Hand-over note after the visit to the drone hire firm

The firm hires out camera drones by the day to search teams, roof and power-line inspectors and survey crews. It wants an open-frame FPV quadcopter of the 7-inch class, 600 a year. Hirers land badly and bring the aircraft back dirty. Counter staff mend it the same evening with hand keys and a soldering iron, and want to change only what broke.

It must work with what they own:
- three-blade propellers, 178 mm, 5 mm bore
- six-cell packs, 22.2 V, 4 Ah, 0.42 kg, XT90 plug, held by two 20 mm straps
- 915 MHz handsets and 5.8 GHz analogue goggles

Targets:
- 1.2 kg of payload strapped on with the pack, and thrust of three times the loaded weight
- 710 g empty, without pack
- 15 minutes' hover without payload, on 80% of a pack
- no wider than 500 mm over the propellers, to pass a window frame
- 400 x 400 x 100 mm in its case, with propellers and long antennas off
- a picture at least 95 degrees wide with no propeller in it; the camera set by hand from level to 30 degrees up, and staying there
- 10 km of control range in open sight, and a flight home by itself if the link drops
- a flat landing at 10 g with full payload
- a 150 N upward knock at a motor without a broken arm
- a 45 N thumb press on the end of the video antenna
- damp grass, dust and light drizzle; no sealing class asked
- easy to find in long grass at dusk, by eye and ear

Our side is a small drone workshop with routers, lathes, mills, printers and a bench for electronics. Outside suppliers do sheet metal, castings, mouldings, extrusions, cut foam and rubber, coatings and circuit boards.

## Design

**What the loads add up to**

Loaded, the aircraft weighs 0.71 + 0.42 + 1.2 = 2.33 kg, or 22.9 N. Three times that is 69 N, about 17 N a rotor. I design for 21 N a rotor, 84 N in all.

A 10 g landing presses pack and payload on their support with 1.62 kg x 98 m/s2 = 159 N. If the aircraft tumbles, the straps hold that load instead: half each, 79 N, on top of roughly 100 N of tightening, so the strap bars are sized for 200 N. The flat landing puts 2.33 x 98 / 4 = 57 N on each corner.

**Keeping propellers out of the picture**

The motors stand 272 mm apart across and 222 mm along, 175.5 mm from the centre. Neighbouring tips clear by 94 and 44 mm, and the width is 272 + 178 = 450 mm. Seen from the lens, the front discs leave 110 degrees open with the camera level and 106 at full tilt. A square layout on equally long arms has motors 248 mm apart and leaves only 85 to 89 degrees, so it loses.

Folding arms would pack smaller, but fixed arms already fit the case, and hinges would add play and wear. The pack lies on top. Slung below, it would meet the ground first, because the deck stands only 12 mm up.

**Arms that break one at a time**

A one-piece cross would have to be stripped bare for one broken arm. I use four separate arms, 6 mm thick, clamped between a 3 mm lower deck and a 3 mm middle plate. Two screws hold each one. Its root ends in a tongue that butts on its neighbours and sets its angle. With both screws out, the arm slides out sideways. Two of the four are the same piece turned over.

The arms are woven carbon laminate, cut with the weave along the arm. All other frame plates are phenolic laminate. It insulates, so a chafed pack lead does not short to the frame, and it lets radio through: the dipole's middle lies against the lower deck, where carbon would detune it. For the arms phenolic is too soft. Their weakest section is 15 x 6 mm, 107 mm from the motor: 21 N x 107 mm / 90 mm3 = 25 MPa, which it would bear. At about 8 GPa, however, the arm would bend 5.5 mm at full thrust. With some 75 g at its end it would ring near 36 Hz, inside the band in which the flight controller steers. Carbon, at about 55 GPa, bends 0.8 mm and rings near 94 Hz. The phenolic plates at the arm's root give a little too and lower that figure, so a flight must show that the aircraft steers calmly.

**Torque at the propeller**

The motor is a bought 2807 outrunner, 1,300 rpm a volt, with no gearing. It gives 7.35 mN m an ampere: 0.18 N m steady at 25 A and 0.29 N m at its 40 A peak. I estimate 0.255 N m at 21 N of thrust and 23,000 rpm, which the peak covers. A loaded hover needs 5.7 N a rotor, and so about 0.07 N m. Two 4 x 9 x 4 ball bearings carry the shaft; a clip under the lower one takes the thrust.

**Holding the pack down**

Straps pass round a front bar and a rear ladder of 3 mm aluminium 7075, clamped on the 2.5 mm top plate by the pad's screws. On the front bar, 200 N x (40/4 - 20/8) mm = 1.5 N m; over 7.5 mm3 that is 200 MPa, against a yield near 500. The pack rests on 3 mm of rubber, 0.5 mm above the screw heads.

**A camera that keeps its angle**

A 28 mm twilight camera turns between two cage plates on M2 screws. A second pair of screws runs in arc slots whose ends stop it at 0 and 35 degrees. Cheeks of 2 mm fill the 32 mm cage, so the screws clamp plate on cheek. The cage stays 3 mm ahead of the lens at every tilt. The top plate is notched, because the tilted lens rises above its underside.

**Links and the way home**

The 915 MHz receiver has two antennas, a leaning whip and a dipole across the tail, so that one attitude does not blind both. The satellite module stands on a pedestal, 19 mm above the top plate. Whip and video antenna unscrew for the case.

**Heat between two boards**

At 4 x 25 A the speed controller sheds an estimated 21 W. A finned aluminium plate lies on its transistors. With the board's own faces there are about 69 cm2: 21 W / (50 W/m2K x 0.0069 m2) = 61 K above the air. That holds in flight only.

**Pieces for 600 a year**

- **Plates** are routed from sheet, the carbon arms with their dust drawn off. Inner corners take the cutter's radius, and square seats get round reliefs.
- **Posts** are turned aluminium. The strap bars are laser-cut, and the heat sink is milled from one side.
- **Pad, pedestal, antenna holder and tail clip** are nylon, printed from powder, with no tools to pay back on their odd shapes.
- **Arm guards and nose bumper** are moulded TPU. Each hooks over a plate's edge, which needs one slide in the mould. Metal sleeves carry the screw force, so the soft floor cannot creep loose.
- **Feet, tapes and facings** are die-cut.
- **The circuit boards**, of three kinds, come from a board supplier with an acrylic lacquer, kept off sockets, sensor openings, buzzers, solder pads and transistor tops. After soldering we brush it over the pads, and over the satellite board's small parts. A hot iron goes through it, and a mended joint is brushed again.
- **Bought:** motors, propellers, camera, radios, antennas, satellite module, plug, capacitor and fasteners.

**Wires, building and mending**

Three leads run along each arm, under a tie near the root. Carbon conducts, so one thick-walled sleeve covers them from the motor to just past the tie, which holds it. The left lamp board feeds the right one across the cage. Two heavy leads run along the deck to the plug. Four leads between body and top plate have loops, so that the plate lifts 50 mm before they are unplugged.

Assembly goes upward: deck, arms, middle plate and posts; bumper, tail clip, motors and guards; then boards, transmitter and camera cage. The top plate is built aside, plugged in and closed with eight screws. Antennas and propellers come last.

**Check against the note**

- **Propellers, packs, handsets, goggles:** met, with a 5 mm shaft, an XT90 plug, 22 mm strap notches, and 915 MHz and 5.8 GHz radios. That the handsets pair with the receiver is to be tested.
- **Thrust:** to be tested. By calculation the rotors reach 3.7 times the loaded weight in short bursts, or 3.4 at the mass below, but a 4 Ah pack as light as 0.42 kg may not deliver the current. The firm must tell us what its packs are rated for.
- **710 g empty:** missed. I estimate 900 g with leads. Nothing cheap saves 190 g: will the firm accept the weight?
- **Hover:** to be tested; 3.2 Ah at an estimated 9 A gives 21 minutes.
- **Width:** met, 450 mm of the 500 allowed.
- **Case:** met, about 334 x 330 x 89 mm in 400 x 400 x 100.
- **Picture:** to be tested. The propellers leave 106 degrees free at worst, but the lens's own angle is not fixed yet; the camera order must call for at least 95.
- **Tilt:** met, 0 to 35 degrees, where 30 is asked. Whether the angle holds after knocks is to be tested.
- **10 km and return:** to be tested.
- **10 g flat landing:** to be tested. At the estimated 900 g a corner takes 62 N, and an arm sees 62 x 107 / 90 = 74 MPa; woven carbon bears some 400. A phenolic arm would bend 5.5 x 62 / 21 = 16 mm, and the tail screws would strike the ground first. The carbon arm bends 0.8 x 62 / 21 = 2.4 mm. With feet of 12 mm the tail screws would stand only 1.35 mm up, so the guards' feet and the foam feet are 15 mm tall and the screws stand 4.35 mm up. That leaves 2 mm for the give of the phenolic plates and the soft feet, which is not worked out. The 159 N on the top plate is not worked out. A 200 N strap pull gives that plate an estimated 64 MPa; phenolic bears only 50 for long, so a lasting pull should stay near 100 N. No part limits it yet: the straps need a mark, or the plate more thickness.
- **150 N knock:** to be tested. It gives 150 x 107 / 90 = 178 MPa, which would break a phenolic arm; woven carbon bears some 400. How well the phenolic plates and two screws hold the arm's root in such a knock is not worked out.
- **Antenna press:** to be tested; about 17 MPa in the holder and an estimated 48 MPa in the top plate.
- **Damp grass, dust and drizzle:** to be tested. The boards are lacquered, but motors and plugs are open.
- **Finding it:** to be tested. Each cage plate carries a board with lamps and a buzzer, because a single board would show on one side only.
- **Repair:** met. An arm costs two frame screws, four screws at the motor, a cable tie and a new foam foot; the motor leads lie on top and stay soldered. A motor costs its four screws, a tie, the sleeve over its leads and three solder joints under the flight controller.

Other weak spots: the main lead has no fuse, so a short lasts until the plug is pulled. Whether a fuse can bear the bursts and still save the leads must be worked out before release. A full burst of 160 A exceeds the plug's 90 A rating for a second or two. The flight controller caps such bursts, in amperes and seconds, at what a test of plug and pack allows, which may cost thrust. The guards leave only about 40% of the air slots under the motors open. The motors' heat in a loaded hover has to be measured, and the guards' floors cut back if it is too high.

**Still open**

The model that follows saves none of the missing weight. Release waits for the firm's answers on that and on its packs' rating, for a limit on the strap pull, for the fuse and the loads not yet worked out, and for the tests above. Range must be tested with the carbon arms on, because they screen radio, and the rear two pass some 15 mm from the dipole's ends and may detune it.

design.py (build123d, millimetres) builds the pieces and their assembly, and ends with product, the parts list, where each made piece names the folder of its shop programs. Its other words: bodies: what moves as one, the first standing still; joins: how the copies of a body hold; joints: a tree, each at 0 in the pose drawn; holds_by: the pair that keeps a setting, or hand, or load; stops: copies that meet at the end of a range; cables: drawn only; order: each copy with the way it comes from, and how far; show: about six seconds of the product at work; in_place: wound, tied or threaded where it sits; yearly: how many are made in a year; spec: the ratings, loads, sizes and flows of such a product; drives: what moves each axis; tools: tool points with their payload; balances: it walks, flies, swims or balances. Part 1 of 2:

FILE: design.py
"""7-inch long-range FPV camera quadcopter. The nose points to -y, the aircraft's left side to +x."""
import math

from build123d import *


# ---------------------------------------------------------------- frame
MOTOR_X, MOTOR_Y = 136, 111
ARM_ANGLE = math.degrees(math.atan2(MOTOR_Y, MOTOR_X))
REACH = math.hypot(MOTOR_X, MOTOR_Y)
DECK_Z, DECK_T, ARM_T, MID_T, TOP_T, CAGE_T = 12, 3, 6, 3, 2.5, 3
POST_D, SHORT_POST = 7, 35
LONG_POST = SHORT_POST + ARM_T + MID_T
POST_TAP, POST_BORE = 8, 2.5
ARM_Z = DECK_Z + DECK_T
MID_Z = ARM_Z + ARM_T
BAY_Z = MID_Z + MID_T
TOP_Z = BAY_Z + SHORT_POST
ROOF_Z = TOP_Z + TOP_T
POST_X, NOSE_POST_Y, MID_POST_Y, TAIL_POST_Y = 23, -114, 45, 117
NUT_X, NUT_Y = 37, 30
M3_FIT, M3_FREE, M2_FREE, CLINCH_D = 3.1, 3.4, 2.2, 4.2
STACK = 30.5  # the 30.5 mm flight stack pattern, M3
VTX_HOLES, VTX_Y = 20, 82  # the 20 mm board pattern, M2
ARM_W, MOTOR_CIRCLE = 15, 19  # the 19 mm motor pattern: four M3 on a circle of that diameter
FOOT_PATTERN = MOTOR_CIRCLE / math.sqrt(2)
HALF_FOOT = FOOT_PATTERN / 2
CAGE_X, TAIL_HALF_W = 16, 29
TAB_L, TAB_YS, TAB_DOWN, TAB_UP, TAB_PLAY, RELIEF = 10, (-94, -72), 2.8, 1.2, 0.3, 1.1
SEAT_DEPTH, PRINT_PLAY = 1.35, 0.4  # the top plate's blind seats; room in a printed seat
CHIN_Y, CHIN_H, CHIN_TENON, CHIN_PLAY = -120, 9, 5, 0.1

# Outlines are corners (x, y, radius); a plate's list is its left half, from nose to tail.
DECK_NOSE = [(22, -126, 2), (28, -120, 2), (28, -108, 2)]
WAIST = [(40, -44, 6), (47, -27, 5), (33, -9, 14), (33, 9, 14), (47, 27, 5), (40, 44, 6)]
DECK_HALF = [*DECK_NOSE, (27, -100, 10), (28, -58, 14), *WAIST, (TAIL_HALF_W, 56, 14), (TAIL_HALF_W, 125, 5)]
DECK_WINDOWS = [(-103, 24, 22), (-74, 24, 26), (-39, 26, 32), (0, 20, 36), (0, 50, 18), (42, 26, 38), (VTX_Y, 14, 30), (108, 32, 12)]  # y, width, length
MID_WINDOWS = [(-35, 28, 24), (0, 20, 34), (0, 50, 18)]
MID_HALF = [(33, -52, 6), *WAIST[1:-1], (33, 52, 6)]
TOP_HALF = [(8, -99, 2), (19, -120, 4), (29.5, -118, 5), (27, -102, 12), (27.5, -42, 20), (29, -30, 10), (26.5, -18, 10),
            (26.5, 22, 10), (29, 36, 14), (27.5, 60, 20), (28, 126, 6)]
BUTT = 0.05  # each root ends in a tongue that butts on both its neighbours, so far from the frame's two middle lines
ARM_ROOT = [(12, BUTT, 3), (BUTT, BUTT, 1), (BUTT, 5, 1), (19, 12.5, 5), (26, 21, 8), (26, 32, 8), (15.5, 43, 4), (21, 52, 4)]  # in the frame, for the rear left arm
ARM_TIP = [(10, 16, 2), (32, 5.5, 2)]  # from the motor's axis, outward and across
ARM_PAD = [(-42, ARM_W / 2, 40), (-14, 16, 14), *ARM_TIP]
ARM_ELBOW = 62

# ---------------------------------------------------------------- bought motor, 28 x 7 stator; z = 0 is the arm's top
BASE_D, BASE_T, TUBE_H, STATOR_SEAT_D, STATOR_Z = 28, 4, 19, 13, 10.5
BEARING_BORE, BEARING_D, BEARING_W, BEARING_RACE, SHOULDER_D = 4, 9, 4, 5.6, 7.6  # 684 ball bearing
SCALLOP_R, SCALLOP_AT = 7, 16
STATOR_D, STATOR_BORE, STATOR_H, TEETH, END_TURN = 28, 12, 7, 12, 2.5
POLES, AIR_GAP, MAGNET_ARC, COMB_W, COMB_H, LEDGE_D = 14, 0.2, 18, 1.9, 1.5, 29.2
RING_ID, RING_H, RING_STEP = 31, 7.5, 0.5
RING_Z = STATOR_Z - (RING_H - STATOR_H) / 2
BELL_D, BELL_BORE, BELL_Z, BELL_CEILING, BELL_RIM, SEAT_D, SEAT_Z = 35.6, 33.8, 7, 21.3, 22.8, 15, 25
CROWN_D, WINDOWS, WINDOW = 31, 6, [(8.4, -1.9, 1.2), (14.8, -6.6, 1.3), (15.6, 0, 12), (14.8, 6.6, 1.3), (8.4, 1.9, 1.2)]
SHAFT_D, JOURNAL_D, COLLAR_D, FLANGE_D, FLANGE_T = 5, 4, 5.4, 7.5, 1.5  # M5 propeller shaft
SHAFT_END, SHAFT_TOP, THREAD_Z = -2.2, 41.8, 31.5
HOLLOW_D, HOLLOW_L = 2, 16
SHIM_T, CLIP_T, CLIP_GROOVE = 0.2, 0.6, 3.2  # DIN 6799 3.2

# ---------------------------------------------------------------- bought propeller 7 x 3.5 x 3
PROP_R, BLADES, HUB_D, HUB_H, HUB_BORE = 89, 3, 17.5, 8.5, 5.02  # a push fit on the 5 mm shaft
CAMBER, TRAILING_EDGE, ROOT_FILLET = 0.02, 0.3, 1
NACA = (1.4845, -0.63, -1.758, 1.4215, -0.518)  # half thickness of the four-digit aerofoils
# radius, y of the leading and the trailing edge, z of the same, thickness; the root flares into the hub
BLADE = [(6, 5.6, -5.6, 4.4, 2.6, 5.2), (13, 7.4, -7, 6.3, 1.2, 3.6), (20, 9.3, -8.7, 7.6, 0.7, 2.7), (27, 10, -9.5, 7.8, 0.7, 2.2), (34, 10, -9.4, 7.6, 0.9, 1.9),
         (41, 9.7, -9, 7.2, 1.2, 1.7), (48, 9.2, -8.5, 6.7, 1.6, 1.5), (55, 8.6, -7.9, 6.2, 1.9, 1.4), (62, 8, -7.3, 5.7, 2.2, 1.3), (69, 7.3, -6.7, 5.3, 2.4, 1.2),
         (76, 6.6, -6.1, 4.9, 2.6, 1.1), (83, 5.9, -5.5, 4.6, 2.7, 1), (90, 5.2, -4.9, 4.4, 2.8, 0.9)]
TIP_CUT = [(78, 12), (78, 7.2), (85.5, 5.4, 3), (PROP_R + 0.3, -4.4, 2), (PROP_R - 6, -10.8), (100, -12), (100, 12)]
NUT_H = 8
ROTORS = [("front left", 1, -1, 60), ("front right", -1, -1, 93), ("rear right", -1, 1, 75), ("rear left", 1, 1, 56)]  # side, end, blade angle

# ---------------------------------------------------------------- guards, mounts
GUARD_FLOOR, GUARD_SQUEEZE, GUARD_LIP, LIP_W = 2, 0.3, 2, 2.5  # the floor as the screws squeeze it; the lip hooks over the plate's edge
SEAT_DRAFT = 0.01  # per millimetre
BUSH_D = 4.5  # metal sleeves carry the screws' force through the guards, the bumper and the tail clip
PENNY_D, PENNY_T = 9, 0.8  # ISO 7093 washers hold the guards and the bumper
BUMPER_EYE = 6.5  # the bumper's floor closes round each screw with this radius
BLOCK_L, BLOCK_W, BLOCK_AT = 34, 12, -47
PAD_T, PAD_HALF_W, PAD_SCREWS = 4.5, 23, [(20, -29), (18, 36)]
PAD_SLOTS, PAD_SLOT_END, PAD_SLOT_W = [(4.3, -7), (13, -9)], 12, 4
FACING_Z, FACING_T, FACING_YS = 4, 3, (-22, 17)  # the rubber stands above the heads of screws and ties
STRAP_ROOM, NOTCH_YS, STRAP_WINDOWS = 22, (-23.5, 20.5), [(-29, 12), (29, 17)]  # for 20 mm straps; y and length of the top plate's windows
BAR_T, BAR_W, EYE_D = 3, 5, 9
LADDER_YS, LADDER_GAP = (23, 35), 3  # the two rear bars are one piece
GPS_Y, GPS_W, GPS_Z, GPS_T, PATCH_W, PATCH_H = 113, 37, 80.5, 2, 28, 5
PEDESTAL_X, PEDESTAL_YS, HOLDER_T = 16.5, (98.5, 108), 4.5
RIB_XS, RIB_H, RIB_END = (8.5, 12.8), 9, 130  # the antenna holder's two ribs
GPS_SLOT_AT, GPS_SLOT = (0, 100), (10, 5, 1.5)  # passes the satellite module's plug
SMA_D, SMA_PITCH, SMA_FLATS, SMA_WALL = 6.35, 0.706, 8, 3  # SMA, 1/4-36 UNS
WHIP = (140, 51, 37.5)  # y and z of the socket, lean from upright
STUB = (150, 45, 51)
WHIP_L, WHIP_FOOT = 231, 14
DIPOLE_Y, DIPOLE_D, DIPOLE_L, DIPOLE_BOOT, TAIL_CLIP_T = 122.5, 4, 206, 9, 6
ARM_TIE_W, PAD_TIE_W, TIE_T, ARM_TIE_AT, PAD_TIE_YS = 3.6, 2.5, 1, 72, (-17, 19)
TIE_GROOVE_Z = FACING_Z - TIE_T - 0.1

# ---------------------------------------------------------------- camera and electronics
CAMERA_Y, CAMERA_Z, CAMERA_TILT, CAMERA_W, LENS_D, LENS_OUT = -101, 40, 15, 28, 22, 24
CASE_SCREWS, CASE_SCREW_OUT = 19, 6.5  # their square, and their seats ahead of the pivot
LENS_SEAT, LENS_BORE, WASHER_T = 12, 9, 0.3
TILT_RANGE, LOCK_R = 35, 8  # a second screw runs in an arc under the pivot
CHEEK_W, CHEEK_T = 10, CAGE_X - CAMERA_W / 2  # two cheeks fill the cage beside a standard 28 mm camera
BOARD_W, BOARD_L, BOARD_T, BOARD_R, BOARD_HOLE = 50, 48, 1.6, 5, 4
THIN_NUT, GROMMET_D, GROMMET_LIP, SPACER_H = 1.5, 7.5, 2, 4
SINK_W, SINK_L, SINK_WAIST, SINK_T = 39, 38, 23, 1
FINS, FIN_PITCH, FIN_T, FIN_H = 9, 4, 1, 2
GAP_PAD_W, GAP_PAD_T = 6, 1.5  # on each row of transistors, which squeeze it to 1 mm
ESC_Z = BAY_Z + THIN_NUT + GROMMET_LIP
SINK_Z = ESC_Z + BOARD_T + GROMMET_LIP
FC_Z = SINK_Z + SINK_T + SPACER_H + GROMMET_LIP
PHASE_X, PHASE_YS, PHASE_HOLE = 22.4, (2.6, 7.8, 13), 2.4
BATTERY_X, BATTERY_Y, BATTERY_HOLE = (-5.5, 2), 20.3, 3.6  # plus, minus
CAP_X, CAP_PITCH, CAP_PAD_Y, CAP_D, CAP_L, CAP_Y, CAP_LEAD = 11, 5, 22, 12.5, 20, 30, 0.6
LED_Y, LED_Z, LED_L, LED_H, LED_TAPE_T = -80, 36, 28, 22, 2
LED_PITCH, LED_PAD_HOLE, LED_OUT = 2.2, 0.8, -4
LED_PADS = [(x, (1.5 - k) * LED_PITCH) for x in (0, LED_OUT) for k in range(4)]  # a row in, and a row out to the next board
TAPE_L, TAPE_W, TAPE_T = 20, 12, 1
VTX_W, VTX_L, VTX_H = 32, 42, 32
RX_Y, RX_W, RX_L, RX_H = 62, 18, 24, 4
PLUG_AT, PLUG_TURN, BOOT_L = (21, 166, 22), -42, 10
BATTERY_D, LEAD_X, LEAD_TIE_Y, TIE_SLOT_W = 5, -20, 90, 2.4  # the battery leads are tied to the deck's right rail
# JST SH sockets on the flight controller: pins, x, y of the mouth, the way it faces, side of the board
MOUTH = BOARD_L / 2 - 0.8
SOCKETS = {"harness": (8, -3, -MOUTH, 0, -1), "camera": (4, -5, -MOUTH, 0, 1), "led": (4, 5, -MOUTH, 0, 1),
           "gps": (6, -4.5, MOUTH, 180, 1), "receiver": (4, 5.5, MOUTH, 180, 1), "video": (4, 0, MOUTH, 180, -1)}
SH_DEPTH, SH_H, PLUG_OUT = 4.25, 2.9, 2
MMCX_D, MMCX_IN, MMCX_OUT = 2.4, 2.5, 6  # MMCX coaxial plug
GPS_SOCKET_AT, GPS_SOCKET_H = (3, GPS_Y - 9), 6
# The mouths of the bought units' sockets, each in its unit
RX_SOCKET, RX_COAX = Pos(2, -RX_L / 2, -(RX_H + SH_H) / 2), [Pos(x, RX_L / 2, -RX_H / 2) * Rot(-90, 0, 0) for x in (5, -5)]
VTX_SOCKET, VTX_COAX = Pos(4, -VTX_L / 2, 22), Pos(6, VTX_L / 2, 10) * Rot(-90, 0, 0)
GPS_SOCKET = Pos(0, SH_H / 2, -GPS_SOCKET_H) * Rot(90, 0, 0)

UP = (Align.CENTER, Align.CENTER, Align.MIN)
DOWN = (Align.CENTER, Align.CENTER, Align.MAX)


def outline(corners):
    """A face from corners (x, y) or (x, y, radius)."""
    points, bends = [Vector(c[0], c[1]) for c in corners], []
    for k, corner in enumerate(corners):
        p, r = points[k], corner[2] if len(corner) > 2 else 0
        a, b = (points[k - 1] - p).normalized(), (points[(k + 1) % len(points)] - p).normalized()
        half = math.radians(a.get_angle(b)) / 2
        bends.append((p + a * (r / math.tan(half)), p + (a + b).normalized() * (r / math.sin(half) - r), p + b * (r / math.tan(half))) if r else (p, None, p))
    edges = []
    for before, (start, middle, end) in zip([bends[-1], *bends], bends):
        edges.append(Edge.make_line(before[2], start))
        if middle:
            edges.append(Edge.make_three_point_arc(start, middle, end))
    face = Face(Wire(edges))
    return face if face.normal_at().Z > 0 else -face


def both_sides(half):
    return [*half, *[(-x, *rest) for x, *rest in reversed(half)]]


def both_edges(half):
    return [*half, *[(x, -y, *rest) for x, y, *rest in reversed(half)]]


def pairs(*points):
    return [(side * x, y) for x, y in points for side in (1, -1)]


def square(pitch, y=0):
    return pairs((pitch / 2, y - pitch / 2), (pitch / 2, y + pitch / 2))


def turned(x, y, angle):
    c, s = math.cos(math.radians(angle)), math.sin(math.radians(angle))
    return x * c - y * s, x * s + y * c


def on_arm(x, y, *rest):
    """A point of the frame, seen from the rear left motor along its arm."""
    return (*turned(x - MOTOR_X, y - MOTOR_Y, -ARM_ANGLE), *rest)


def slot(a, b, width):
    return Pos((a[0] + b[0]) / 2, (a[1] + b[1]) / 2) * SlotCenterToCenter(math.dist(a, b), width, math.degrees(math.atan2(b[1] - a[1], b[0] - a[0])))


def mortise():
    """The seat of a cage tab, with a relief for the cutter in each corner."""
    w, length = CAGE_T + TAB_PLAY, TAB_L + TAB_PLAY
    with BuildSketch() as seat:
        Rectangle(w, length)
        with GridLocations(w - RELIEF, length - RELIEF, 2, 2):
            Circle(RELIEF)
    return seat.sketch


def lathe(profile):
    """The half section (radius, z) of a round piece."""
    return Plane.XZ * outline(profile)


END_POSTS = pairs((POST_X, NOSE_POST_Y), (POST_X, TAIL_POST_Y))
MID_POSTS = pairs((POST_X, -MID_POST_Y), (POST_X, MID_POST_Y))
ARM_NUTS = pairs((NUT_X, -NUT_Y), (NUT_X, NUT_Y))
TABS = pairs(*[(CAGE_X + CAGE_T / 2, y) for y in TAB_YS])
PEDESTAL_SCREWS = pairs(*[(PEDESTAL_X, y) for y in PEDESTAL_YS])


def make_lower_deck():
    with BuildPart() as deck:
        with BuildSketch():
            add(outline(both_sides(DECK_HALF)))
            with Locations(*END_POSTS, *MID_POSTS, *ARM_NUTS):
                Circle(M3_FIT / 2, mode=Mode.SUBTRACT)
            with Locations(*square(STACK)):
                Circle(2, mode=Mode.SUBTRACT)  # key holes under the stack screws
            with Locations(*square(VTX_HOLES, VTX_Y)):
                Circle(M2_FREE / 2, mode=Mode.SUBTRACT)
            with Locations(*TABS):
                add(mortise(), mode=Mode.SUBTRACT)
            with Locations((LEAD_X + (BATTERY_D + TIE_SLOT_W) / 2, LEAD_TIE_Y)):
                SlotOverall(ARM_TIE_W + 3, TIE_SLOT_W, 90, mode=Mode.SUBTRACT)
            for y, w, length in DECK_WINDOWS:
                with Locations((0, y)):
                    RectangleRounded(w, length, 3, mode=Mode.SUBTRACT)
        extrude(amount=DECK_T)
    return deck.part


def make_middle_plate():
    with BuildPart() as plate:
        with BuildSketch():
            add(outline(both_sides(MID_HALF)))
            with Locations(*MID_POSTS, *square(STACK)):
                Circle(M3_FIT / 2, mode=Mode.SUBTRACT)
            with Locations(*ARM_NUTS):
                Circle(CLINCH_D / 2, mode=Mode.SUBTRACT)
            for y, w, length in MID_WINDOWS:
                with Locations((0, y)):
                    RectangleRounded(w, length, 3, mode=Mode.SUBTRACT)
            with Locations((-6, 35)):
                RectangleRounded(16, 22, 3, mode=Mode.SUBTRACT)  # beside the capacitor's seat
        extrude(amount=MID_T)
    return plate.part


def make_arm():
    with BuildPart() as arm:
        with BuildSketch():
            add(outline([*[on_arm(*c) for c in ARM_ROOT], (ARM_ELBOW - REACH, ARM_W / 2, 12), *both_edges(ARM_PAD)]))
            with Locations(on_arm(NUT_X, NUT_Y), on_arm(POST_X, MID_POST_Y), *square(FOOT_PATTERN)):
                Circle(M3_FIT / 2, mode=Mode.SUBTRACT)
            Circle(4.5, mode=Mode.SUBTRACT)  # room for the shaft's clip
            with Locations((0, 10.4), (0, -10.4)):
                SlotOverall(7, 4.2, mode=Mode.SUBTRACT)  # air for the motor
            add(outline(both_edges([(16, 9, 2.5), (28.5, 3.2, 2.5)])), mode=Mode.SUBTRACT)
        extrude(amount=ARM_T)
    return arm.part


def make_top_plate():
    with BuildPart() as plate:
        with BuildSketch():
            add(outline(both_sides(TOP_HALF)))
            with Locations(*END_POSTS, *MID_POSTS, *PEDESTAL_SCREWS):
                Circle(M3_FIT / 2, mode=Mode.SUBTRACT)
            with Locations(*pairs(*PAD_SCREWS)):
                Circle(CLINCH_D / 2, mode=Mode.SUBTRACT)
            for s in (1, -1):
                add(slot((s * 11.5, -90), (s * 4, -83), 3.6), mode=Mode.SUBTRACT)  # the cross of vents over the camera
                add(slot((s * 4, -66), (s * 12, -57), 3.8), mode=Mode.SUBTRACT)
                add(outline([(s * 12.4, -80.5, 1.3), (s * 12.4, -68, 1.3), (s * 7, -72, 1.5), (s * 7, -77, 1.5)]), mode=Mode.SUBTRACT)
                add(outline([(s * 1.5, -53, 1.2), (s * 9, -38, 1.2), (s * 1.5, -38, 1.2)]), mode=Mode.SUBTRACT)
                add(slot((s * 10.5, 50), (0, 60), 3.8), mode=Mode.SUBTRACT)  # chevron
                add(slot((s * 14, 65), (s * 14, 87), 4.4), mode=Mode.SUBTRACT)
            add(slot((0, 72), (0, 84), 4.4), mode=Mode.SUBTRACT)
            for y, length in STRAP_WINDOWS:
                with Locations((0, y)):
                    RectangleRounded(STRAP_ROOM + 2, length, 1.6, mode=Mode.SUBTRACT)
            with Locations((0, sum(NOTCH_YS) / 2)):
                RectangleRounded(STRAP_ROOM, 28, 3, mode=Mode.SUBTRACT)  # under the pad
            with Locations(GPS_SLOT_AT):
                RectangleRounded(*GPS_SLOT, mode=Mode.SUBTRACT)
        extrude(amount=TOP_T)
        with BuildSketch():
            with Locations(*TABS):
                add(mortise())  # blind seats for the cage
        extrude(amount=SEAT_DEPTH, mode=Mode.SUBTRACT)
    return plate.part


def make_cage_side():
    """Drawn flat: x runs aft and y up, both as in the frame."""
    front, back, roof = CHIN_Y - (CAGE_T + CHIN_PLAY) / 2, CHIN_Y + (CAGE_T + CHIN_PLAY) / 2, ARM_Z + CHIN_TENON
    notch = [(front, ARM_Z, 0.5), (front, roof), (back, roof), (back, ARM_Z, 0.5)]  # its roof presses the chin bar on the deck
    with BuildPart() as side:
        with BuildSketch():
            add(outline([(-125, ARM_Z), *notch, (-58, ARM_Z), (-58, TOP_Z), (-116, TOP_Z, 4), (-126.5, 53, 8), (-130.5, 44, 14), (-130.5, 30, 14), (-125, 20, 8)]))
            for y in TAB_YS:
                with Locations((y, (ARM_Z - TAB_DOWN + TOP_Z + TAB_UP) / 2)):
                    Rectangle(TAB_L, LONG_POST + TAB_DOWN + TAB_UP)
                with Locations((y, (ARM_Z + TOP_Z) / 2)):
                    with GridLocations(TAB_L + 2 * RELIEF, LONG_POST, 2, 2):
                        Circle(RELIEF, mode=Mode.SUBTRACT)  # reliefs at the tabs' roots
            with Locations((CHIN_Y, roof - RELIEF)):
                SlotCenterToCenter(back - front, 2 * RELIEF, mode=Mode.SUBTRACT)  # reliefs in the notch's flanks
            add(outline([(-114, 24, 1.5), (-114, 55, 1.5), (-124, 47, 8), (-124, 32, 8)]), mode=Mode.SUBTRACT)
            with Locations((CAMERA_Y, CAMERA_Z)):
                Circle(M2_FREE / 2, mode=Mode.SUBTRACT)
                SlotArc(Edge.make_circle(LOCK_R, start_angle=270 - TILT_RANGE, end_angle=270), M2_FREE, mode=Mode.SUBTRACT)
            with Locations((LED_Y, LED_Z)):
                RectangleRounded(LED_L - 6, LED_H - 6, 4, mode=Mode.SUBTRACT)  # way for the LED board's lead
        extrude(amount=CAGE_T)
    return side.part


def make_chin_bar():
    shoulder = CAGE_X - CHIN_PLAY
    with BuildPart() as bar:
        with BuildSketch():
            add(outline(both_sides([(CAGE_X + CAGE_T, 0), (CAGE_X + CAGE_T, CHIN_TENON), (shoulder, CHIN_TENON), (shoulder, CHIN_H, 0.5)])))
            with Locations(*pairs((shoulder, CHIN_TENON + RELIEF))):
                Circle(RELIEF, mode=Mode.SUBTRACT)
        extrude(amount=CAGE_T)
    return bar.part


def make_camera_cheek():
    """Drawn flat, with the pivot at its origin."""
    holes = [(0, 0), (0, -LOCK_R)]
    with BuildPart() as cheek:
        with BuildSketch():
            add(slot(*holes, CHEEK_W))
            with Locations(*holes):
                Circle(M2_FREE / 2, mode=Mode.SUBTRACT)
        extrude(amount=CHEEK_T)
    return cheek.part


def post(length):
    with BuildPart() as column:
        Cylinder(POST_D / 2, length, align=UP)
        chamfer(column.edges().filter_by(GeomType.CIRCLE), 0.3)
        Cylinder(POST_BORE / 2, length, align=UP, mode=Mode.SUBTRACT)
        tapped = [(0, 0), (1.75, 0), (1.5, 0.25), (1.5, POST_TAP), (0, POST_TAP)]
        revolve(lathe(tapped), Axis.Z, mode=Mode.SUBTRACT)
        revolve(lathe([(r, length - z) for r, z in tapped]), Axis.Z, mode=Mode.SUBTRACT)
    return column.part


def make_short_post():
    return post(SHORT_POST)


def make_long_post():
    return post(LONG_POST)


# ================================================================ bought motor
def make_motor_base():
    r, seat, lead = STATOR_BORE / 2, BEARING_D / 2, 0.3
    with BuildPart() as base:
        revolve(lathe([(seat + lead, 0), (BASE_D / 2 - lead, 0), (BASE_D / 2, lead), (BASE_D / 2, BASE_T - 0.5), (BASE_D / 2 - 0.5, BASE_T),
                       (STATOR_SEAT_D / 2, BASE_T, 0.4), (STATOR_SEAT_D / 2, STATOR_Z), (r, STATOR_Z), (r, TUBE_H - lead), (r - lead, TUBE_H),
                       (seat + lead, TUBE_H), (seat, TUBE_H - lead), (seat, TUBE_H - BEARING_W), (SHOULDER_D / 2, TUBE_H - BEARING_W),
                       (SHOULDER_D / 2, BEARING_W), (seat, BEARING_W), (seat, lead)]), Axis.Z)
        with BuildSketch():
            with PolarLocations(SCALLOP_AT, 4):
                Circle(SCALLOP_R)
            with Locations(*square(FOOT_PATTERN)):
                Circle(1.5)  # M3
        extrude(amount=BASE_T, mode=Mode.SUBTRACT)
    return base.part


def make_bell():
    """A ledge and a comb of teeth place the magnets"""
    r, bore, lead, ledge = BELL_D / 2, BELL_BORE / 2, 0.3, STATOR_Z + STATOR_H
    with BuildPart() as bell:
        revolve(lathe([(bore + lead, BELL_Z), (r - 0.2, BELL_Z), (r, BELL_Z + 0.2), (r, BELL_RIM - 1.2), (r - 1.2, BELL_RIM), (CROWN_D / 2, BELL_RIM),
                       (SEAT_D / 2, SEAT_Z), (SHAFT_D / 2, SEAT_Z), (SHAFT_D / 2, BELL_CEILING + lead), (SHAFT_D / 2 + lead, BELL_CEILING),
                       (bore - RING_STEP, BELL_CEILING), (bore - RING_STEP, ledge + 0.8), (LEDGE_D / 2, ledge + 0.8), (LEDGE_D / 2, ledge), (RING_ID / 2, ledge),
                       (RING_ID / 2, RING_Z + RING_H), (bore, RING_Z + RING_H), (bore, BELL_Z + lead)]), Axis.Z)
        with BuildSketch(Plane.XY.offset(ledge)):
            with PolarLocations((LEDGE_D + RING_ID) / 4, POLES, (MAGNET_ARC + 360 / POLES) / 2):
                Rectangle(0.8, COMB_W)
        extrude(amount=-COMB_H)
        with BuildSketch(Plane.XY.offset(BELL_CEILING)):
            with PolarLocations(0, WINDOWS):
                add(outline(WINDOW))
        extrude(amount=SEAT_Z - BELL_CEILING, mode=Mode.SUBTRACT)
    return bell.part


def make_flux_ring():
    with BuildPart() as ring:
        Cylinder(BELL_BORE / 2, RING_H, align=UP)
        chamfer(ring.edges().filter_by(GeomType.CIRCLE), 0.3)
        Cylinder(RING_ID / 2, RING_H, align=UP, mode=Mode.SUBTRACT)
    return ring.part


def make_shaft():
    j, groove, flange = JOURNAL_D / 2, -SHIM_T - CLIP_T - 0.05, BELL_CEILING - FLANGE_T
    with BuildPart() as shaft:
        revolve(lathe([(0, SHAFT_END), (j - 0.3, SHAFT_END), (j, SHAFT_END + 0.3), (j, groove), (CLIP_GROOVE / 2, groove), (CLIP_GROOVE / 2, -SHIM_T),
                       (j, -SHIM_T), (j, TUBE_H), (COLLAR_D / 2, TUBE_H), (COLLAR_D / 2, flange), (FLANGE_D / 2, flange), (FLANGE_D / 2, BELL_CEILING),
                       (SHAFT_D / 2, BELL_CEILING), (SHAFT_D / 2, SHAFT_TOP - 0.6), (SHAFT_D / 2 - 0.6, SHAFT_TOP), (HOLLOW_D / 2, SHAFT_TOP),
                       (HOLLOW_D / 2, SHAFT_TOP - HOLLOW_L + 0.6), (0, SHAFT_TOP - HOLLOW_L)]), Axis.Z)
    return shaft.part


YOKE_R, SHOE_R, TOOTH_W = 7.6, 13.1, 2.3


def make_stator_core():
    with BuildPart() as core:
        with BuildSketch():
            Circle(STATOR_D / 2)
            Circle(SHOE_R, mode=Mode.SUBTRACT)
            with PolarLocations(SHOE_R, TEETH, 180 / TEETH):
                Rectangle(3, 1.6, mode=Mode.SUBTRACT)  # slot openings
            with PolarLocations((YOKE_R + SHOE_R) / 2, TEETH):
                Rectangle(SHOE_R - YOKE_R + 0.8, TOOTH_W)
            Circle(YOKE_R)
            Circle(STATOR_BORE / 2, mode=Mode.SUBTRACT)
        extrude(amount=STATOR_H)
    return core.part


def make_winding():
    inner, outer = YOKE_R + 0.2, SHOE_R - 0.5
    with BuildPart() as winding:
        for k in range(TEETH):
            for r, w in ((inner, 3.8), (outer, 6.2)):
                with BuildSketch(Plane.YZ.rotated((0, 0, k * 360 / TEETH)).offset(r)):
                    RectangleRounded(w, STATOR_H + 2 * END_TURN, w / 2 - 0.2)
            loft()
        with Locations((0, 0, -STATOR_H / 2 - END_TURN / 2)):
            Torus(inner + 1.2, 0.6)  # the wires from coil to coil
        with PolarLocations((YOKE_R + SHOE_R) / 2, TEETH):
            Box(SHOE_R - YOKE_R, TOOTH_W, STATOR_H, mode=Mode.SUBTRACT)
    return winding.part


def make_magnet():
    inner, outer = STATOR_D / 2 + AIR_GAP, RING_ID / 2 - 0.02
    with BuildPart() as magnet:
        revolve(lathe([(inner, 0), (outer, 0), (outer, STATOR_H), (inner, STATOR_H)]), Axis.Z, MAGNET_ARC)
    return magnet.part


def ring(outer, bore, height):
    with BuildPart() as part:
        Cylinder(outer / 2, height, align=UP)
        Cylinder(bore / 2, height, align=UP, mode=Mode.SUBTRACT)
    return part.part


def make_bearing_outer():
    return ring(BEARING_D, BEARING_RACE + 0.06, BEARING_W)


def make_bearing_inner():
    return ring(BEARING_RACE, BEARING_BORE, BEARING_W)


def make_shim():
    return ring(BEARING_RACE, BEARING_BORE + 0.05, SHIM_T)


def make_clip():
    with BuildPart() as clip:
        with BuildSketch():
            Circle(3.5)
            Circle(CLIP_GROOVE / 2, mode=Mode.SUBTRACT)
            with Locations((2.5, 0)):
                Rectangle(5, 2.7, mode=Mode.SUBTRACT)
        extrude(amount=CLIP_T)
    return clip.part


# ================================================================ bought propeller
def blade_section(row):
    """A cambered aerofoil with a round nose and a thin tail."""
    r, y_lead, y_trail, z_lead, z_trail, thick = row
    nose, chord = Vector(r, y_lead, z_lead), Vector(0, y_trail - y_lead, z_trail - z_lead)
    normal = chord.cross(Vector(1, 0, 0)).normalized()

    def skin(t, side):
        half = (thick - TRAILING_EDGE / 3) * sum(a * t ** power for a, power in zip(NACA, (0.5, 1, 2, 3, 4))) + t * TRAILING_EDGE / 2
        return nose + chord * t + normal * (CAMBER * chord.length * 4 * t * (1 - t) + side * half)
    stations = (0.015, 0.06, 0.16, 0.3, 0.5, 0.75, 1)
    points = [*[skin(t, 1) for t in reversed(stations)], nose, *[skin(t, -1) for t in stations]]
    roots = [*[-math.sqrt(t) for t in reversed(stations)], 0, *map(math.sqrt, stations)]
    return Face(Wire([Edge.make_spline(points, parameters=roots), Edge.make_line(points[-1], points[0])]))


def make_anticlockwise_propeller():
    r, bore = HUB_D / 2, HUB_BORE / 2
    with BuildPart() as blade:
        loft([blade_section(row) for row in BLADE])
        extrude(outline(TIP_CUT), HUB_H, mode=Mode.SUBTRACT)
    with BuildPart() as propeller:
        with PolarLocations(0, BLADES):
            add(blade.part)
        revolve(lathe([(bore + 0.4, 0), (r, 0, 0.5), (r, HUB_H, 0.8), (bore, HUB_H), (bore, 0.4)]), Axis.Z)
        roots = propeller.edges().filter_by(GeomType.BSPLINE).filter_by(lambda edge: math.hypot(edge.center().X, edge.center().Y) < r + 0.1)
        fillet(roots.filter_by(lambda edge: edge.length > TRAILING_EDGE * 2), ROOT_FILLET)
        with PolarLocations(5.4, BLADES, 180 / BLADES):
            Cone(1.5, 1.4, HUB_H - 2.5, align=UP, mode=Mode.SUBTRACT)  # coring from below, between the blades
    return propeller.part


def make_clockwise_propeller():
    with BuildPart() as propeller:
        add(make_anticlockwise_propeller())
        mirror(about=Plane.XZ, mode=Mode.REPLACE)
    return propeller.part


def make_propeller_nut():
    with BuildPart() as nut:
        with BuildSketch():
            RegularPolygon(5, 6, major_radius=False)
        extrude(amount=5.8)
        revolve(lathe([(0, 0), (7, 0), (7, 0.8), (5, 1.8), (4.8, 5.8), (4.8, NUT_H, 1.2), (3.2, NUT_H), (3.2, NUT_H - 0.5), (0, NUT_H - 0.5)]), Axis.Z)
        Cylinder(SHAFT_D / 2, NUT_H, align=UP, mode=Mode.SUBTRACT)
    return nut.part


# ================================================================ guards and mounts
def storey(corners, z):
    return Plane.XY.offset(z) * outline(corners)


def plate_seat(plane, rows, thick):
    """The room for a plate's end between floor and lip, through rows (place along the plane's normal, half width) from its tip. It pinches the tip, and has draft."""
    tip = rows[0][0]
    return Solid.make_loft([(plane.offset(at) * outline(both_sides([(half, 0), (half, thick + SEAT_DRAFT * abs(at - tip))]))).outer_wire() for at, half in rows], ruled=True)


def arm_seat():
    (x0, y0, _), (x1, y1, _) = ARM_TIP
    return plate_seat(Plane.YZ, [(x, y1 + 0.1 + (x1 - x) * (y0 - y1) / (x1 - x0)) for x in (x1 + 0.1, -20)], ARM_T)


def make_arm_guard():
    """Origin on the motor's axis, in the arm's underside; x points outward. It slides over the arm's tip."""
    def rim(grow):
        return both_edges([(11 - grow / 20, 18 + grow), (34.2 + grow, 6.9 + grow * 0.7, 4 + grow)])

    def foot(grow, nose):
        return both_edges([(-0.3 - grow, 13.6 + grow, 5 + grow), (12.2 + grow / 2, 13.6 + grow, 6 + grow), (nose, 5.6 + grow / 2, 4 + grow)])

    def opening(grow):
        (x0, y0, _), (x1, y1, _) = ARM_TIP
        return both_edges([(x0 - LIP_W, y0 - 0.6 * LIP_W + grow), (x1 - LIP_W + grow, y1 - 0.6 * LIP_W + grow, 2)])
    top, floor = ARM_T + GUARD_LIP, -GUARD_FLOOR - GUARD_SQUEEZE
    with BuildPart() as guard:
        loft([storey(rim(0.8), 0), storey(rim(0.65), top - 1.5), storey(rim(-0.5), top)], ruled=True)
        loft([storey(rim(-1.5), floor), storey(rim(0.8), 0)])
        loft([storey(foot(-0.3, 21), -ARM_Z), storey(foot(0.7, 24.5), 0)])
        add(arm_seat(), mode=Mode.SUBTRACT)
        loft([storey(opening(0), ARM_T), storey(opening(0.4), top)], mode=Mode.SUBTRACT)
        loft([storey(foot(-1.8, 19.5), -ARM_Z), storey(foot(-2, 19.3), floor)], mode=Mode.SUBTRACT)
        with Locations((HALF_FOOT, HALF_FOOT), (HALF_FOOT, -HALF_FOOT)):
            Cylinder(BUSH_D / 2, -floor, align=DOWN, mode=Mode.SUBTRACT)
    return guard.part


def nose_seat():
    (x0, y0, _), (x1, y1, _), (_, y2, _) = DECK_NOSE
    return plate_seat(Plane.XZ, [(0.1 - y0, x0 + 0.1), (0.1 - y1, x1 + 0.1), (-y2 - 20, x1 + 0.5)], DECK_T)


def make_nose_bumper():
    """z = 0 is the deck's underside. It slides over the deck's nose."""
    def rim(grow):
        return both_sides([(23.5 + grow / 2, -128.5 - grow), (30 + grow, -121.3 - grow / 2), (30 + grow, -112 + grow / 20)])

    def rib(grow):
        return both_sides([(11 + grow, -130.5 - grow), (14 + grow, -127)])

    def opening(grow):
        """Clear of chin bar, cage sides and posts."""
        (_, nose, _), (side, corner, _), (_, back, _) = DECK_NOSE
        inner, outer, lip = CAGE_X - 0.4 - grow, CAGE_X + CAGE_T + 0.4 + grow, nose + LIP_W - grow
        return both_sides([(inner, lip), (inner, nose + 0.5 - grow), (outer, nose + 0.5 - grow), (outer, lip + 1), (side - 1 + grow, corner + 2 - grow), (side - 1 + grow, back)])

    top, floor = DECK_T + GUARD_LIP, -GUARD_FLOOR - GUARD_SQUEEZE
    with BuildPart() as bumper:
        loft([storey(rim(1), 0), storey(rim(0.9), top - 1.5), storey(rim(-0.8), top)], ruled=True)
        loft([storey(rim(0.3), floor), storey(rim(1), 0)], ruled=True)
        with Locations(*pairs((POST_X, NOSE_POST_Y))):
            Cone(BUMPER_EYE - 0.3, BUMPER_EYE, -floor, align=DOWN)
        loft([storey(rib(0), floor), storey(rib(1.2), 0), storey(rib(1.1), top - 2.5), storey(rib(-1.2), top + 0.5)], ruled=True)
        add(nose_seat(), mode=Mode.SUBTRACT)
        loft([storey(opening(0), DECK_T), storey(opening(0.15), top + 1)], mode=Mode.SUBTRACT)
        with Locations(*pairs((POST_X, NOSE_POST_Y))):
            Cylinder(BUSH_D / 2, -floor, align=DOWN, mode=Mode.SUBTRACT)
    return bumper.part


def make_foot_block():
    with BuildPart() as block:
        with BuildSketch():
            add(outline(both_sides([(BLOCK_L / 2, 0, 2), (BLOCK_L / 2, ARM_Z, 0.5)])))
        extrude(amount=BLOCK_W)
    return block.part


def bar_outline():
    x, y = PAD_SCREWS[0]
    with BuildSketch() as shape:
        with Locations((0, y)):
            Rectangle(2 * x, BAR_W)
        with Locations(*pairs((x, y))):
            Circle(EYE_D / 2)
        fillet([v for v in shape.vertices() if abs(v.X) < x], 3)
    return shape.sketch


def ladder_outline():
    (x, y), (front, back), r = PAD_SCREWS[1], LADDER_YS, EYE_D / 2
    return outline(both_sides([(x - 1, front, 2), (x + r, y - 3, 6), (x + r, y + r, r - 0.1), (x - r, y + r, r - 0.5), (x - r, back, 1.4)]))


# The pad's four screws clamp the bar and the ladder on the top plate
def make_strap_bar():
    with BuildPart() as bar:
        with BuildSketch():
            add(bar_outline())
            with Locations(*pairs(PAD_SCREWS[0])):
                Circle(M3_FREE / 2, mode=Mode.SUBTRACT)
        extrude(amount=BAR_T)
    return bar.part


def make_strap_ladder():
    with BuildPart() as ladder:
        with BuildSketch():
            add(ladder_outline())
            with Locations((0, sum(LADDER_YS) / 2)):
                SlotCenterToCenter(STRAP_ROOM, LADDER_GAP, mode=Mode.SUBTRACT)
            with Locations(*pairs(PAD_SCREWS[1])):
                Circle(M3_FREE / 2, mode=Mode.SUBTRACT)
        extrude(amount=BAR_T)
    return ladder.part


def pad_slots():
    return [slot((x, y), (x, PAD_SLOT_END), PAD_SLOT_W) for x, y in pairs(*PAD_SLOTS)]


def make_battery_pad():
    (front_x, front_y), (rear_x, rear_y), notch = *PAD_SCREWS, STRAP_ROOM / 2
    with BuildPart() as pad:
        with BuildSketch():
            add(outline(both_sides([(notch, NOTCH_YS[0]), (notch, front_y - 4, 2), (front_x - 3, front_y - 7, 5), (front_x + 7, front_y - 6.5, 6), (front_x + 7, front_y + 5, 5),
                                    (PAD_HALF_W, -19, 3), (PAD_HALF_W, 22, 3), (rear_x + 6.5, rear_y + 6.2, 5.5), (notch, rear_y + 6.2, 5), (notch, NOTCH_YS[1])])))
            with Locations(*pairs(*PAD_SCREWS)):
                Circle(M3_FREE / 2, mode=Mode.SUBTRACT)
            add(pad_slots(), mode=Mode.SUBTRACT)
        extrude(amount=PAD_T)
        with Locations((0, (FACING_YS[0] + NOTCH_YS[1]) / 2, FACING_Z)):
            Box(60, NOTCH_YS[1] - FACING_YS[0], PAD_T, align=UP, mode=Mode.SUBTRACT)  # the facing's seat
        with Locations(*[(0, y, TIE_GROOVE_Z) for y in PAD_TIE_YS]):
            Box(60, PAD_TIE_W + 0.5, PAD_T, align=UP, mode=Mode.SUBTRACT)  # grooves for the ties
        with BuildSketch():
            add([bar_outline(), ladder_outline()])
            offset(amount=PRINT_PLAY / 2)
        extrude(amount=BAR_T, mode=Mode.SUBTRACT)
    return pad.part


def make_pad_facing():
    front, back = FACING_YS
    with BuildPart() as facing:
        with BuildSketch():
            add(outline(both_sides([(PAD_HALF_W, front + 0.2, 2), (PAD_HALF_W, back, 2)])))
            add(pad_slots(), mode=Mode.SUBTRACT)
        extrude(amount=FACING_T)
    return facing.part


def make_pedestal():
    """x and y as in the frame, z = 0 on the top plate."""
    high, front, back, half = GPS_Z - ROOF_Z, GPS_Y - GPS_W / 2, GPS_Y + GPS_W / 2, GPS_W / 2
    with BuildPart() as pedestal:
        with BuildSketch(Plane.XZ.offset(-front)):
            add(outline(both_sides([(21, 0), (21, 4, 3), (half, 9, 4), (half, high)])))
            add(outline(both_sides([(12.5, 0), (12.5, high - 4, 1.5)])), mode=Mode.SUBTRACT)
        extrude(amount=-GPS_W)
        with BuildSketch(Plane.YZ):
            add(outline([(113, 0), (back, 0), (back, high - 2), (124, high - 2.5), (113, 8, 4)]))
        extrude(amount=25, both=True, mode=Mode.SUBTRACT)
        with Locations((0, GPS_Y, high)):
            Box(23, 27, 9, mode=Mode.SUBTRACT)  # room for the module's shield and socket
        with Locations((0, 104.5, 11)):
            Box(32, 15, 8, mode=Mode.SUBTRACT)  # pockets in the legs
        with Locations(*PEDESTAL_SCREWS):
            Cylinder(2, 6, align=UP, mode=Mode.SUBTRACT)  # heat-set inserts
        with Locations(Plane.YZ.shift_origin((0, 103, 12))):
            Cylinder(1.25, 50, mode=Mode.SUBTRACT)  # eye for a tie
    return pedestal.part


def socket_place(antenna):
    y, z, lean = antenna
    return Pos(0, y, z) * Rot(-lean, 0, 0)


def make_antenna_holder():
    """Drawn in its place in the frame: a flange under the top plate, two ribs and a stepped web with the two sockets."""
    def web(antenna, across, along):
        y, z = turned(across, along, -antenna[2])
        return antenna[0] + y, antenna[1] + z
    crest = [web(WHIP, -7, 0), web(WHIP, 5.5, 0), web(STUB, -5.5, 0), web(STUB, 6.5, 0)]
    keel = [web(STUB, 6.5, -SMA_WALL - 3.5), web(WHIP, 4, -SMA_WALL - 7), web(WHIP, -7, -SMA_WALL - 5)]
    (inner, outer), front, low = RIB_XS, PEDESTAL_YS[0] - 4, TOP_Z - RIB_H
    with BuildPart() as holder:
        with BuildSketch(Plane.XY.offset(TOP_Z)):
            add(outline(both_sides([(inner, GPS_SLOT_AT[1] + GPS_SLOT[1], 3), (inner, front), (20.5, front, 3), (20.5, PEDESTAL_YS[1] + 4, 3), (outer, 115, 3), (inner, 126)])))
            with Locations(*PEDESTAL_SCREWS):
                Circle(M3_FREE / 2, mode=Mode.SUBTRACT)
        extrude(amount=-HOLDER_T)
        with BuildSketch(Plane.XY.offset(TOP_Z)):
            for s in (1, -1):
                add(outline([(s * x, y) for x, y in ((inner, front), (outer, front), (outer, 116), (inner, RIB_END), (inner - 2, RIB_END), (inner - 2, 116), (inner, 108))]))
        extrude(amount=-RIB_H)
        with BuildSketch(Plane.YZ):
            add(outline([(front, low), (front + 9, low), (front, TOP_Z - HOLDER_T)]))
        extrude(amount=outer, both=True, mode=Mode.SUBTRACT)  # the ribs run out at the front
        with BuildSketch(Plane.YZ):
            add(outline([(118, TOP_Z), (RIB_END, TOP_Z), *crest, *keel, (124, low), (118, TOP_Z - HOLDER_T)]))
        extrude(amount=inner, both=True)
        for antenna in (WHIP, STUB):
            with Locations(socket_place(antenna)):
                Cylinder((SMA_D + PRINT_PLAY) / 2, 2 * SMA_WALL + 2, mode=Mode.SUBTRACT)
            with BuildSketch(Plane(socket_place(antenna)).offset(-SMA_WALL)):
                RegularPolygon((SMA_FLATS + PRINT_PLAY) / 2, 6, major_radius=False)  # keeps the jack from turning
            extrude(amount=-14, mode=Mode.SUBTRACT)
    return holder.part


DIPOLE_BOX = (12, 6, 4.6)


def make_tail_clip():
    """z = 0 is the deck's underside, which closes the dipole's groove."""
    with BuildPart() as clip:
        with BuildSketch():
            add(outline(both_sides([(14, DIPOLE_Y - 5), (18, TAIL_POST_Y - 5, 3), (TAIL_HALF_W, TAIL_POST_Y - 5, 5), (TAIL_HALF_W, DIPOLE_Y + 3.6, 1), (12, DIPOLE_Y + 3.6), (9, DIPOLE_Y + 5)])))
        extrude(amount=-TAIL_CLIP_T)
        with Locations((0, DIPOLE_Y, 0)):
            Box(80, DIPOLE_D + PRINT_PLAY, DIPOLE_D + 0.05, align=DOWN, mode=Mode.SUBTRACT)
            Box(DIPOLE_BOX[0] + PRINT_PLAY, DIPOLE_BOX[1] + PRINT_PLAY, DIPOLE_BOX[2] + 0.05, align=DOWN, mode=Mode.SUBTRACT)
        with Locations((0, DIPOLE_Y + 4, 0)):
            Box(3, 4, 4, align=DOWN, mode=Mode.SUBTRACT)  # way for the coaxial lead
        with Locations(*pairs((POST_X, TAIL_POST_Y))):
            Cylinder((BUSH_D + PRINT_PLAY / 2) / 2, TAIL_CLIP_T, align=DOWN, mode=Mode.SUBTRACT)
    return clip.part


def make_led_tape():
    with BuildPart() as tape:
        with BuildSketch():
            RectangleRounded(LED_L, LED_H, 1)
            RectangleRounded(12, 11, 2, mode=Mode.SUBTRACT)
        extrude(amount=LED_TAPE_T)
    return tape.part


def make_mounting_tape():
    with BuildPart() as tape:
        with BuildSketch():
            RectangleRounded(TAPE_W, TAPE_L, 1)
        extrude(amount=TAPE_T)
    return tape.part


# ================================================================ boards
PHASE_PADS = pairs(*[(PHASE_X, end * y) for end in (-1, 1) for y in PHASE_YS])
CAP_PADS = [(CAP_X + side * CAP_PITCH / 2, CAP_PAD_Y) for side in (1, -1)]  # plus, minus


def stack_board(holes):
    with BuildPart() as board:
        with BuildSketch():
            RectangleRounded(BOARD_W, BOARD_L, BOARD_R)
            for d, places in [(BOARD_HOLE, square(STACK)), *holes]:
                with Locations(*places):
                    Circle(d / 2, mode=Mode.SUBTRACT)
        extrude(amount=BOARD_T)
    return board.part


def make_speed_controller():
    return stack_board([(PHASE_HOLE, PHASE_PADS), (BATTERY_HOLE, [(x, BATTERY_Y) for x in BATTERY_X]), (CAP_LEAD + 0.2, CAP_PADS)])

def make_heat_sink():
    """Four ears lie on the speed controller's grommets; the fins run with the air, from nose to tail."""
    with BuildPart() as sink:
        with BuildSketch():
            RectangleRounded(SINK_W, SINK_L, 3)
            with Locations((0, SINK_L / 2), (0, -SINK_L / 2)):
                RectangleRounded(SINK_WAIST, SINK_L - SINK_WAIST, 2, mode=Mode.SUBTRACT)  # clear of socket, shunts and leads
            with Locations(*square(STACK)):
                Circle(M3_FIT / 2, mode=Mode.SUBTRACT)
        extrude(amount=SINK_T)
        with Locations((0, 0, SINK_T)):
            with GridLocations(FIN_PITCH, 0, FINS, 1):
                Box(FIN_T, SINK_WAIST, FIN_H, align=UP)
    return sink.part


def make_gap_pad():
    with BuildPart() as pad:
        with BuildSketch():
            RectangleRounded(GAP_PAD_W, SINK_WAIST, 1)
        extrude(amount=GAP_PAD_T)
    return pad.part


def make_flight_controller():
    return stack_board([])


def make_led_board():
    with BuildPart() as board:
        with BuildSketch():
            RectangleRounded(LED_L, LED_H, 1)
            with Locations(*LED_PADS):
                Circle(LED_PAD_HOLE / 2, mode=Mode.SUBTRACT)
        extrude(amount=BOARD_T)
    return board.part


# ================================================================ bought parts
def screw(d, length, head, socket):
    with BuildPart() as part:
        revolve(lathe([(0, -length), (d * 0.38, -length), (d / 2, d * 0.12 - length), (d / 2, 0), *head, (0, head[-1][1])]), Axis.Z)
        with BuildSketch(Plane.XY.offset(head[-1][1])):
            RegularPolygon(socket / 2, 6, major_radius=False)
        extrude(amount=-head[-1][1] * 0.6, mode=Mode.SUBTRACT)
    return part.part


def make_button_screw(length):  # ISO 7380
    return screw(3, length, [(2.85, 0), (2.85, 0.25), (2.6, 0.66), (2, 1.25), (1.2, 1.65)], 2)


def make_flange_screw(length):  # ISO 7380-2
    return screw(3, length, [(3.45, 0), (3.45, 0.7), (2.6, 0.7), (2.3, 1.3), (1.8, 1.75), (1.25, 2)], 2)


def make_cap_screw(d, length):  # ISO 4762
    r, socket = {2: (1.9, 1.5), 3: (2.75, 2.5)}[d]
    return screw(d, length, [(r, 0), (r, d * 0.9), (r - d * 0.08, d)], socket)


def nut(flats, bore, height, collar=0):
    with BuildPart() as part:
        with BuildSketch():
            RegularPolygon(flats / 2, 6, major_radius=False)
        extrude(amount=height)
        if collar:
            with Locations((0, 0, height)):
                Cone(2.6, 2.2, collar, align=UP)
        Cylinder(bore / 2, height + collar, align=UP, mode=Mode.SUBTRACT)
    return part.part


def make_thin_nut():
    return nut(5.5, 3, THIN_NUT)


def make_lock_nut():
    return nut(5.5, 3, 2.4, 1.6)


def make_sma_nut():
    return nut(SMA_FLATS, SMA_D, 1.6)


def make_press_nut():
    with BuildPart() as part:
        revolve(lathe([(1.5, -0.9), (CLINCH_D / 2, -0.9), (CLINCH_D / 2, 0), (3.15, 0), (3.15, 1.5), (1.5, 1.5)]), Axis.Z)
    return part.part


def make_insert():
    with BuildPart() as part:
        revolve(lathe([(1.5, -4), (2, -4), (2, 0), (1.5, 0)]), Axis.Z)
    return part.part


def make_grommet():
    r, neck, top = GROMMET_D / 2, BOARD_HOLE / 2, BOARD_T + GROMMET_LIP
    with BuildPart() as grommet:
        revolve(lathe([(1.52, -GROMMET_LIP), (r, -GROMMET_LIP, 0.6), (r, 0), (neck, 0), (neck, BOARD_T), (r, BOARD_T), (r, top, 0.6), (1.52, top)]), Axis.Z)
    return grommet.part


def make_washer():  # ISO 7089
    return ring(5, M2_FREE, WASHER_T)


def make_penny_washer():
    return ring(PENNY_D, 3.2, PENNY_T)


def make_spacer():
    return ring(6, 3.2, SPACER_H)


def make_bush(length):
    return ring(BUSH_D, 3.2, length)


def tie(loop, width, head_at, lean=0):
    """A strap drawn closed round the loop (x, y); its head stands at head_at, and leans from upright toward +x."""
    head = Pos(*head_at) * Rot(0, 0, -lean) * Rot(-90, 0, 0)
    with BuildPart() as strap:
        with BuildSketch():
            add(outline(loop))
            offset(amount=TIE_T)
            add(outline(loop), mode=Mode.SUBTRACT)
        extrude(amount=width / 2, both=True)
        with BuildSketch(Plane(head).offset(TIE_T / 2)):
            RectangleRounded(width + 2.4, width + 2.2, 1)
        extrude(amount=width + 0.5)
        with Locations(head * Pos(0, 0, width + 1)):
            Box(1.6, width, 3, mode=Mode.SUBTRACT)
    return strap.part


PHASE_D = 2.4


def make_arm_tie():
    """It passes over the lead sleeve."""
    return tie(both_sides([(ARM_W / 2, 0), (ARM_W / 2, ARM_T), (4.2, ARM_T + PHASE_D + 2)]), ARM_TIE_W, (0, ARM_T + PHASE_D + 2))


def make_pad_tie():
    """Its head lies against the pad's left side."""
    edge, groove = Vector(26.6, TOP_T), Vector(PAD_HALF_W, TOP_T + TIE_GROOVE_Z)
    loop = both_sides([(edge.X, 0), (edge.X, edge.Y), (groove.X, groove.Y)])
    return tie(loop, PAD_TIE_W, tuple((edge + groove) / 2), math.degrees(math.atan2(groove.Y - edge.Y, edge.X - groove.X)))


def make_lead_tie():
    inner, top = LEAD_X + BATTERY_D / 2, DECK_T + 2 * BATTERY_D
    return tie([(-TAIL_HALF_W, 0), (inner, 0), (inner, top), (LEAD_X - 2, top), (-TAIL_HALF_W, DECK_T)], ARM_TIE_W, (LEAD_X, top))


def make_plug_sleeve():
    return ring(BATTERY_D + 1.2, BATTERY_D, BOOT_L)


SLEEVE_L, SLEEVE_AT = 88, -19  # from the motor to just past the arm's tie, because the arm conducts


def make_lead_sleeve():
    with BuildPart() as sleeve:
        with BuildSketch(Plane.YZ):
            SlotOverall(3 * PHASE_D + 3, PHASE_D + 2)
            SlotOverall(3 * PHASE_D + 0.6, PHASE_D + 0.4, mode=Mode.SUBTRACT)
        extrude(amount=-SLEEVE_L)
    return sleeve.part


CAMERA_SCREWS = [(side * CAMERA_W / 2, 0, z) for z in (0, -LOCK_R) for side in (1, -1)]


def make_camera_body():
    """Origin on the pivot; it looks along -y."""
    with BuildPart() as body:
        with BuildSketch(Plane.XZ):
            RectangleRounded(CAMERA_W, CAMERA_W, 4)
        extrude(amount=6, both=True)
        with BuildSketch(Plane.XZ.offset(6)):
            RectangleRounded(CAMERA_W, CAMERA_W, 4)
        with BuildSketch(Plane.XZ.offset(LENS_SEAT)):
            RectangleRounded(17, 17, 8)
        loft()
        with BuildSketch(Plane.XZ.offset(-3)):
            RectangleRounded(CAMERA_W + 1, CAMERA_W + 1, 4)
            RectangleRounded(CAMERA_W - 0.6, CAMERA_W - 0.6, 3.7, mode=Mode.SUBTRACT)
        extrude(amount=0.4, mode=Mode.SUBTRACT)  # the back cover's seam
        with BuildSketch(Plane.XZ.offset(CASE_SCREW_OUT)):
            with Locations(*square(CASE_SCREWS)):
                Circle(1.5)  # wells of the four case screws
        extrude(amount=LENS_SEAT, mode=Mode.SUBTRACT)
        with Locations(*CAMERA_SCREWS):
            Cylinder(1, 10, rotation=(0, 90, 0), mode=Mode.SUBTRACT)  # M2
        with Locations((0, 7.5, -8)):
            Box(7, 3, 4)  # socket
        with BuildSketch(Plane.XZ):
            Circle(LENS_BORE / 2)  # the light's way to the sensor
        extrude(amount=LENS_SEAT, mode=Mode.SUBTRACT)
    return body.part


def make_case_screw():
    """The head of one of the camera's case screws."""
    with BuildPart() as head:
        Cylinder(1.2, 0.8, align=UP)
        with Locations((0, 0, 0.8)):
            with PolarLocations(0, 2, angular_range=180):
                Box(1.5, 0.4, 0.8, mode=Mode.SUBTRACT)
    return head.part


def make_image_sensor():
    with BuildPart() as sensor:
        Box(6.4, 4.8, 1, align=UP)
    return sensor.part


def make_lens_barrel():
    r = LENS_D / 2
    with BuildPart() as barrel:
        revolve(lathe([(LENS_BORE / 2, LENS_SEAT), (8, LENS_SEAT), (8, 14.5), (7, 14.5), (7, 17), (r, 19.5), (r, LENS_OUT - 0.6), (r - 0.6, LENS_OUT), (r - 1.8, LENS_OUT), (r - 2.2, LENS_OUT - 1),
                       (5, LENS_OUT - 1.4), (5, LENS_OUT - 3), (LENS_BORE / 2, LENS_OUT - 3)]), Axis.Z)
    return barrel.part


def make_lens_glass():
    with BuildPart() as glass:
        revolve(lathe([(0, LENS_OUT - 3), (5, LENS_OUT - 3), (5, LENS_OUT - 1.6), (2, LENS_OUT - 0.4, 9), (0, LENS_OUT - 0.4)]), Axis.Z)
    return glass.part


def make_transmitter():
    with BuildPart() as case:
        with BuildSketch(Plane.XZ):
            add(outline(both_sides([(VTX_W / 2, 3, 2), (VTX_W / 2, VTX_H, 8)])))
            with Locations(*pairs((VTX_W / 2, 9), (VTX_W / 2, 16), (VTX_W / 2, 22))):
                Rectangle(1, 1, mode=Mode.SUBTRACT)  # cooling grooves
        extrude(amount=VTX_L / 2, both=True)
        with Locations(*square(VTX_HOLES)):
            Cylinder(2.5, 3, align=UP)
            Cylinder(1, 5, align=UP, mode=Mode.SUBTRACT)  # M2
        with BuildSketch(Plane.YZ.offset(VTX_W / 2)):
            add(slot((-10, 6.5), (4, 6.5), 2))  # window of the channel lamps
            add(slot((-17.5, 17.5), (-17.5, 24), 1.6))  # vent
            with Locations((17, 6.5)):
                Circle(1.8)
                Circle(1.3, mode=Mode.SUBTRACT)  # channel button
        extrude(amount=-0.8, mode=Mode.SUBTRACT)
        with Locations(VTX_SOCKET):
            add(plug_room(4), mode=Mode.SUBTRACT)
        with Locations(VTX_COAX):
            Cylinder(MMCX_D / 2, MMCX_IN, align=DOWN, mode=Mode.SUBTRACT)
    return case.part


def make_receiver():
    with BuildPart() as receiver:
        Box(RX_W, RX_L, RX_H, align=DOWN)
        fillet(receiver.edges().filter_by(Axis.Y), 1)
        with Locations(RX_SOCKET):
            add(plug_room(4), mode=Mode.SUBTRACT)
        with Locations(*RX_COAX):
            Cylinder(MMCX_D / 2, MMCX_IN, align=DOWN, mode=Mode.SUBTRACT)
    return receiver.part


def make_gps_board():
    with BuildPart() as board:
        with BuildSketch():
            RectangleRounded(GPS_W, GPS_W, 2)
            with Locations(*square(GPS_W - 5)):
                Circle(1.1, mode=Mode.SUBTRACT)
        extrude(amount=GPS_T)
        with Locations((0, 3, 0)):
            Box(18, 16, 2.5, align=DOWN)  # shield
    return board.part


def make_gps_parts():
    """A tinned seam round the patch, and a row of small parts along each side."""
    with BuildPart() as parts:
        with BuildSketch():
            RectangleRounded(PATCH_W + 2.4, PATCH_W + 2.4, 4.2)
            RectangleRounded(PATCH_W + 0.6, PATCH_W + 0.6, 3.3, mode=Mode.SUBTRACT)
        extrude(amount=0.2)
        with PolarLocations(PATCH_W / 2 + 2, 4):
            with GridLocations(0, 2.6, 1, 9):
                Box(2, 1.2, 0.7, align=UP)
    return parts.part


def make_gps_socket():
    with BuildPart() as socket:
        Box(10, 5, GPS_SOCKET_H, align=DOWN)
        with Locations(GPS_SOCKET):
            add(plug_room(6), mode=Mode.SUBTRACT)
    return socket.part


def make_gps_patch():
    with BuildPart() as patch:
        with BuildSketch():
            RectangleRounded(PATCH_W, PATCH_W, 3)
        extrude(amount=PATCH_H)
        chamfer(patch.edges().group_by(Axis.Z)[-1], 0.4)
    return patch.part
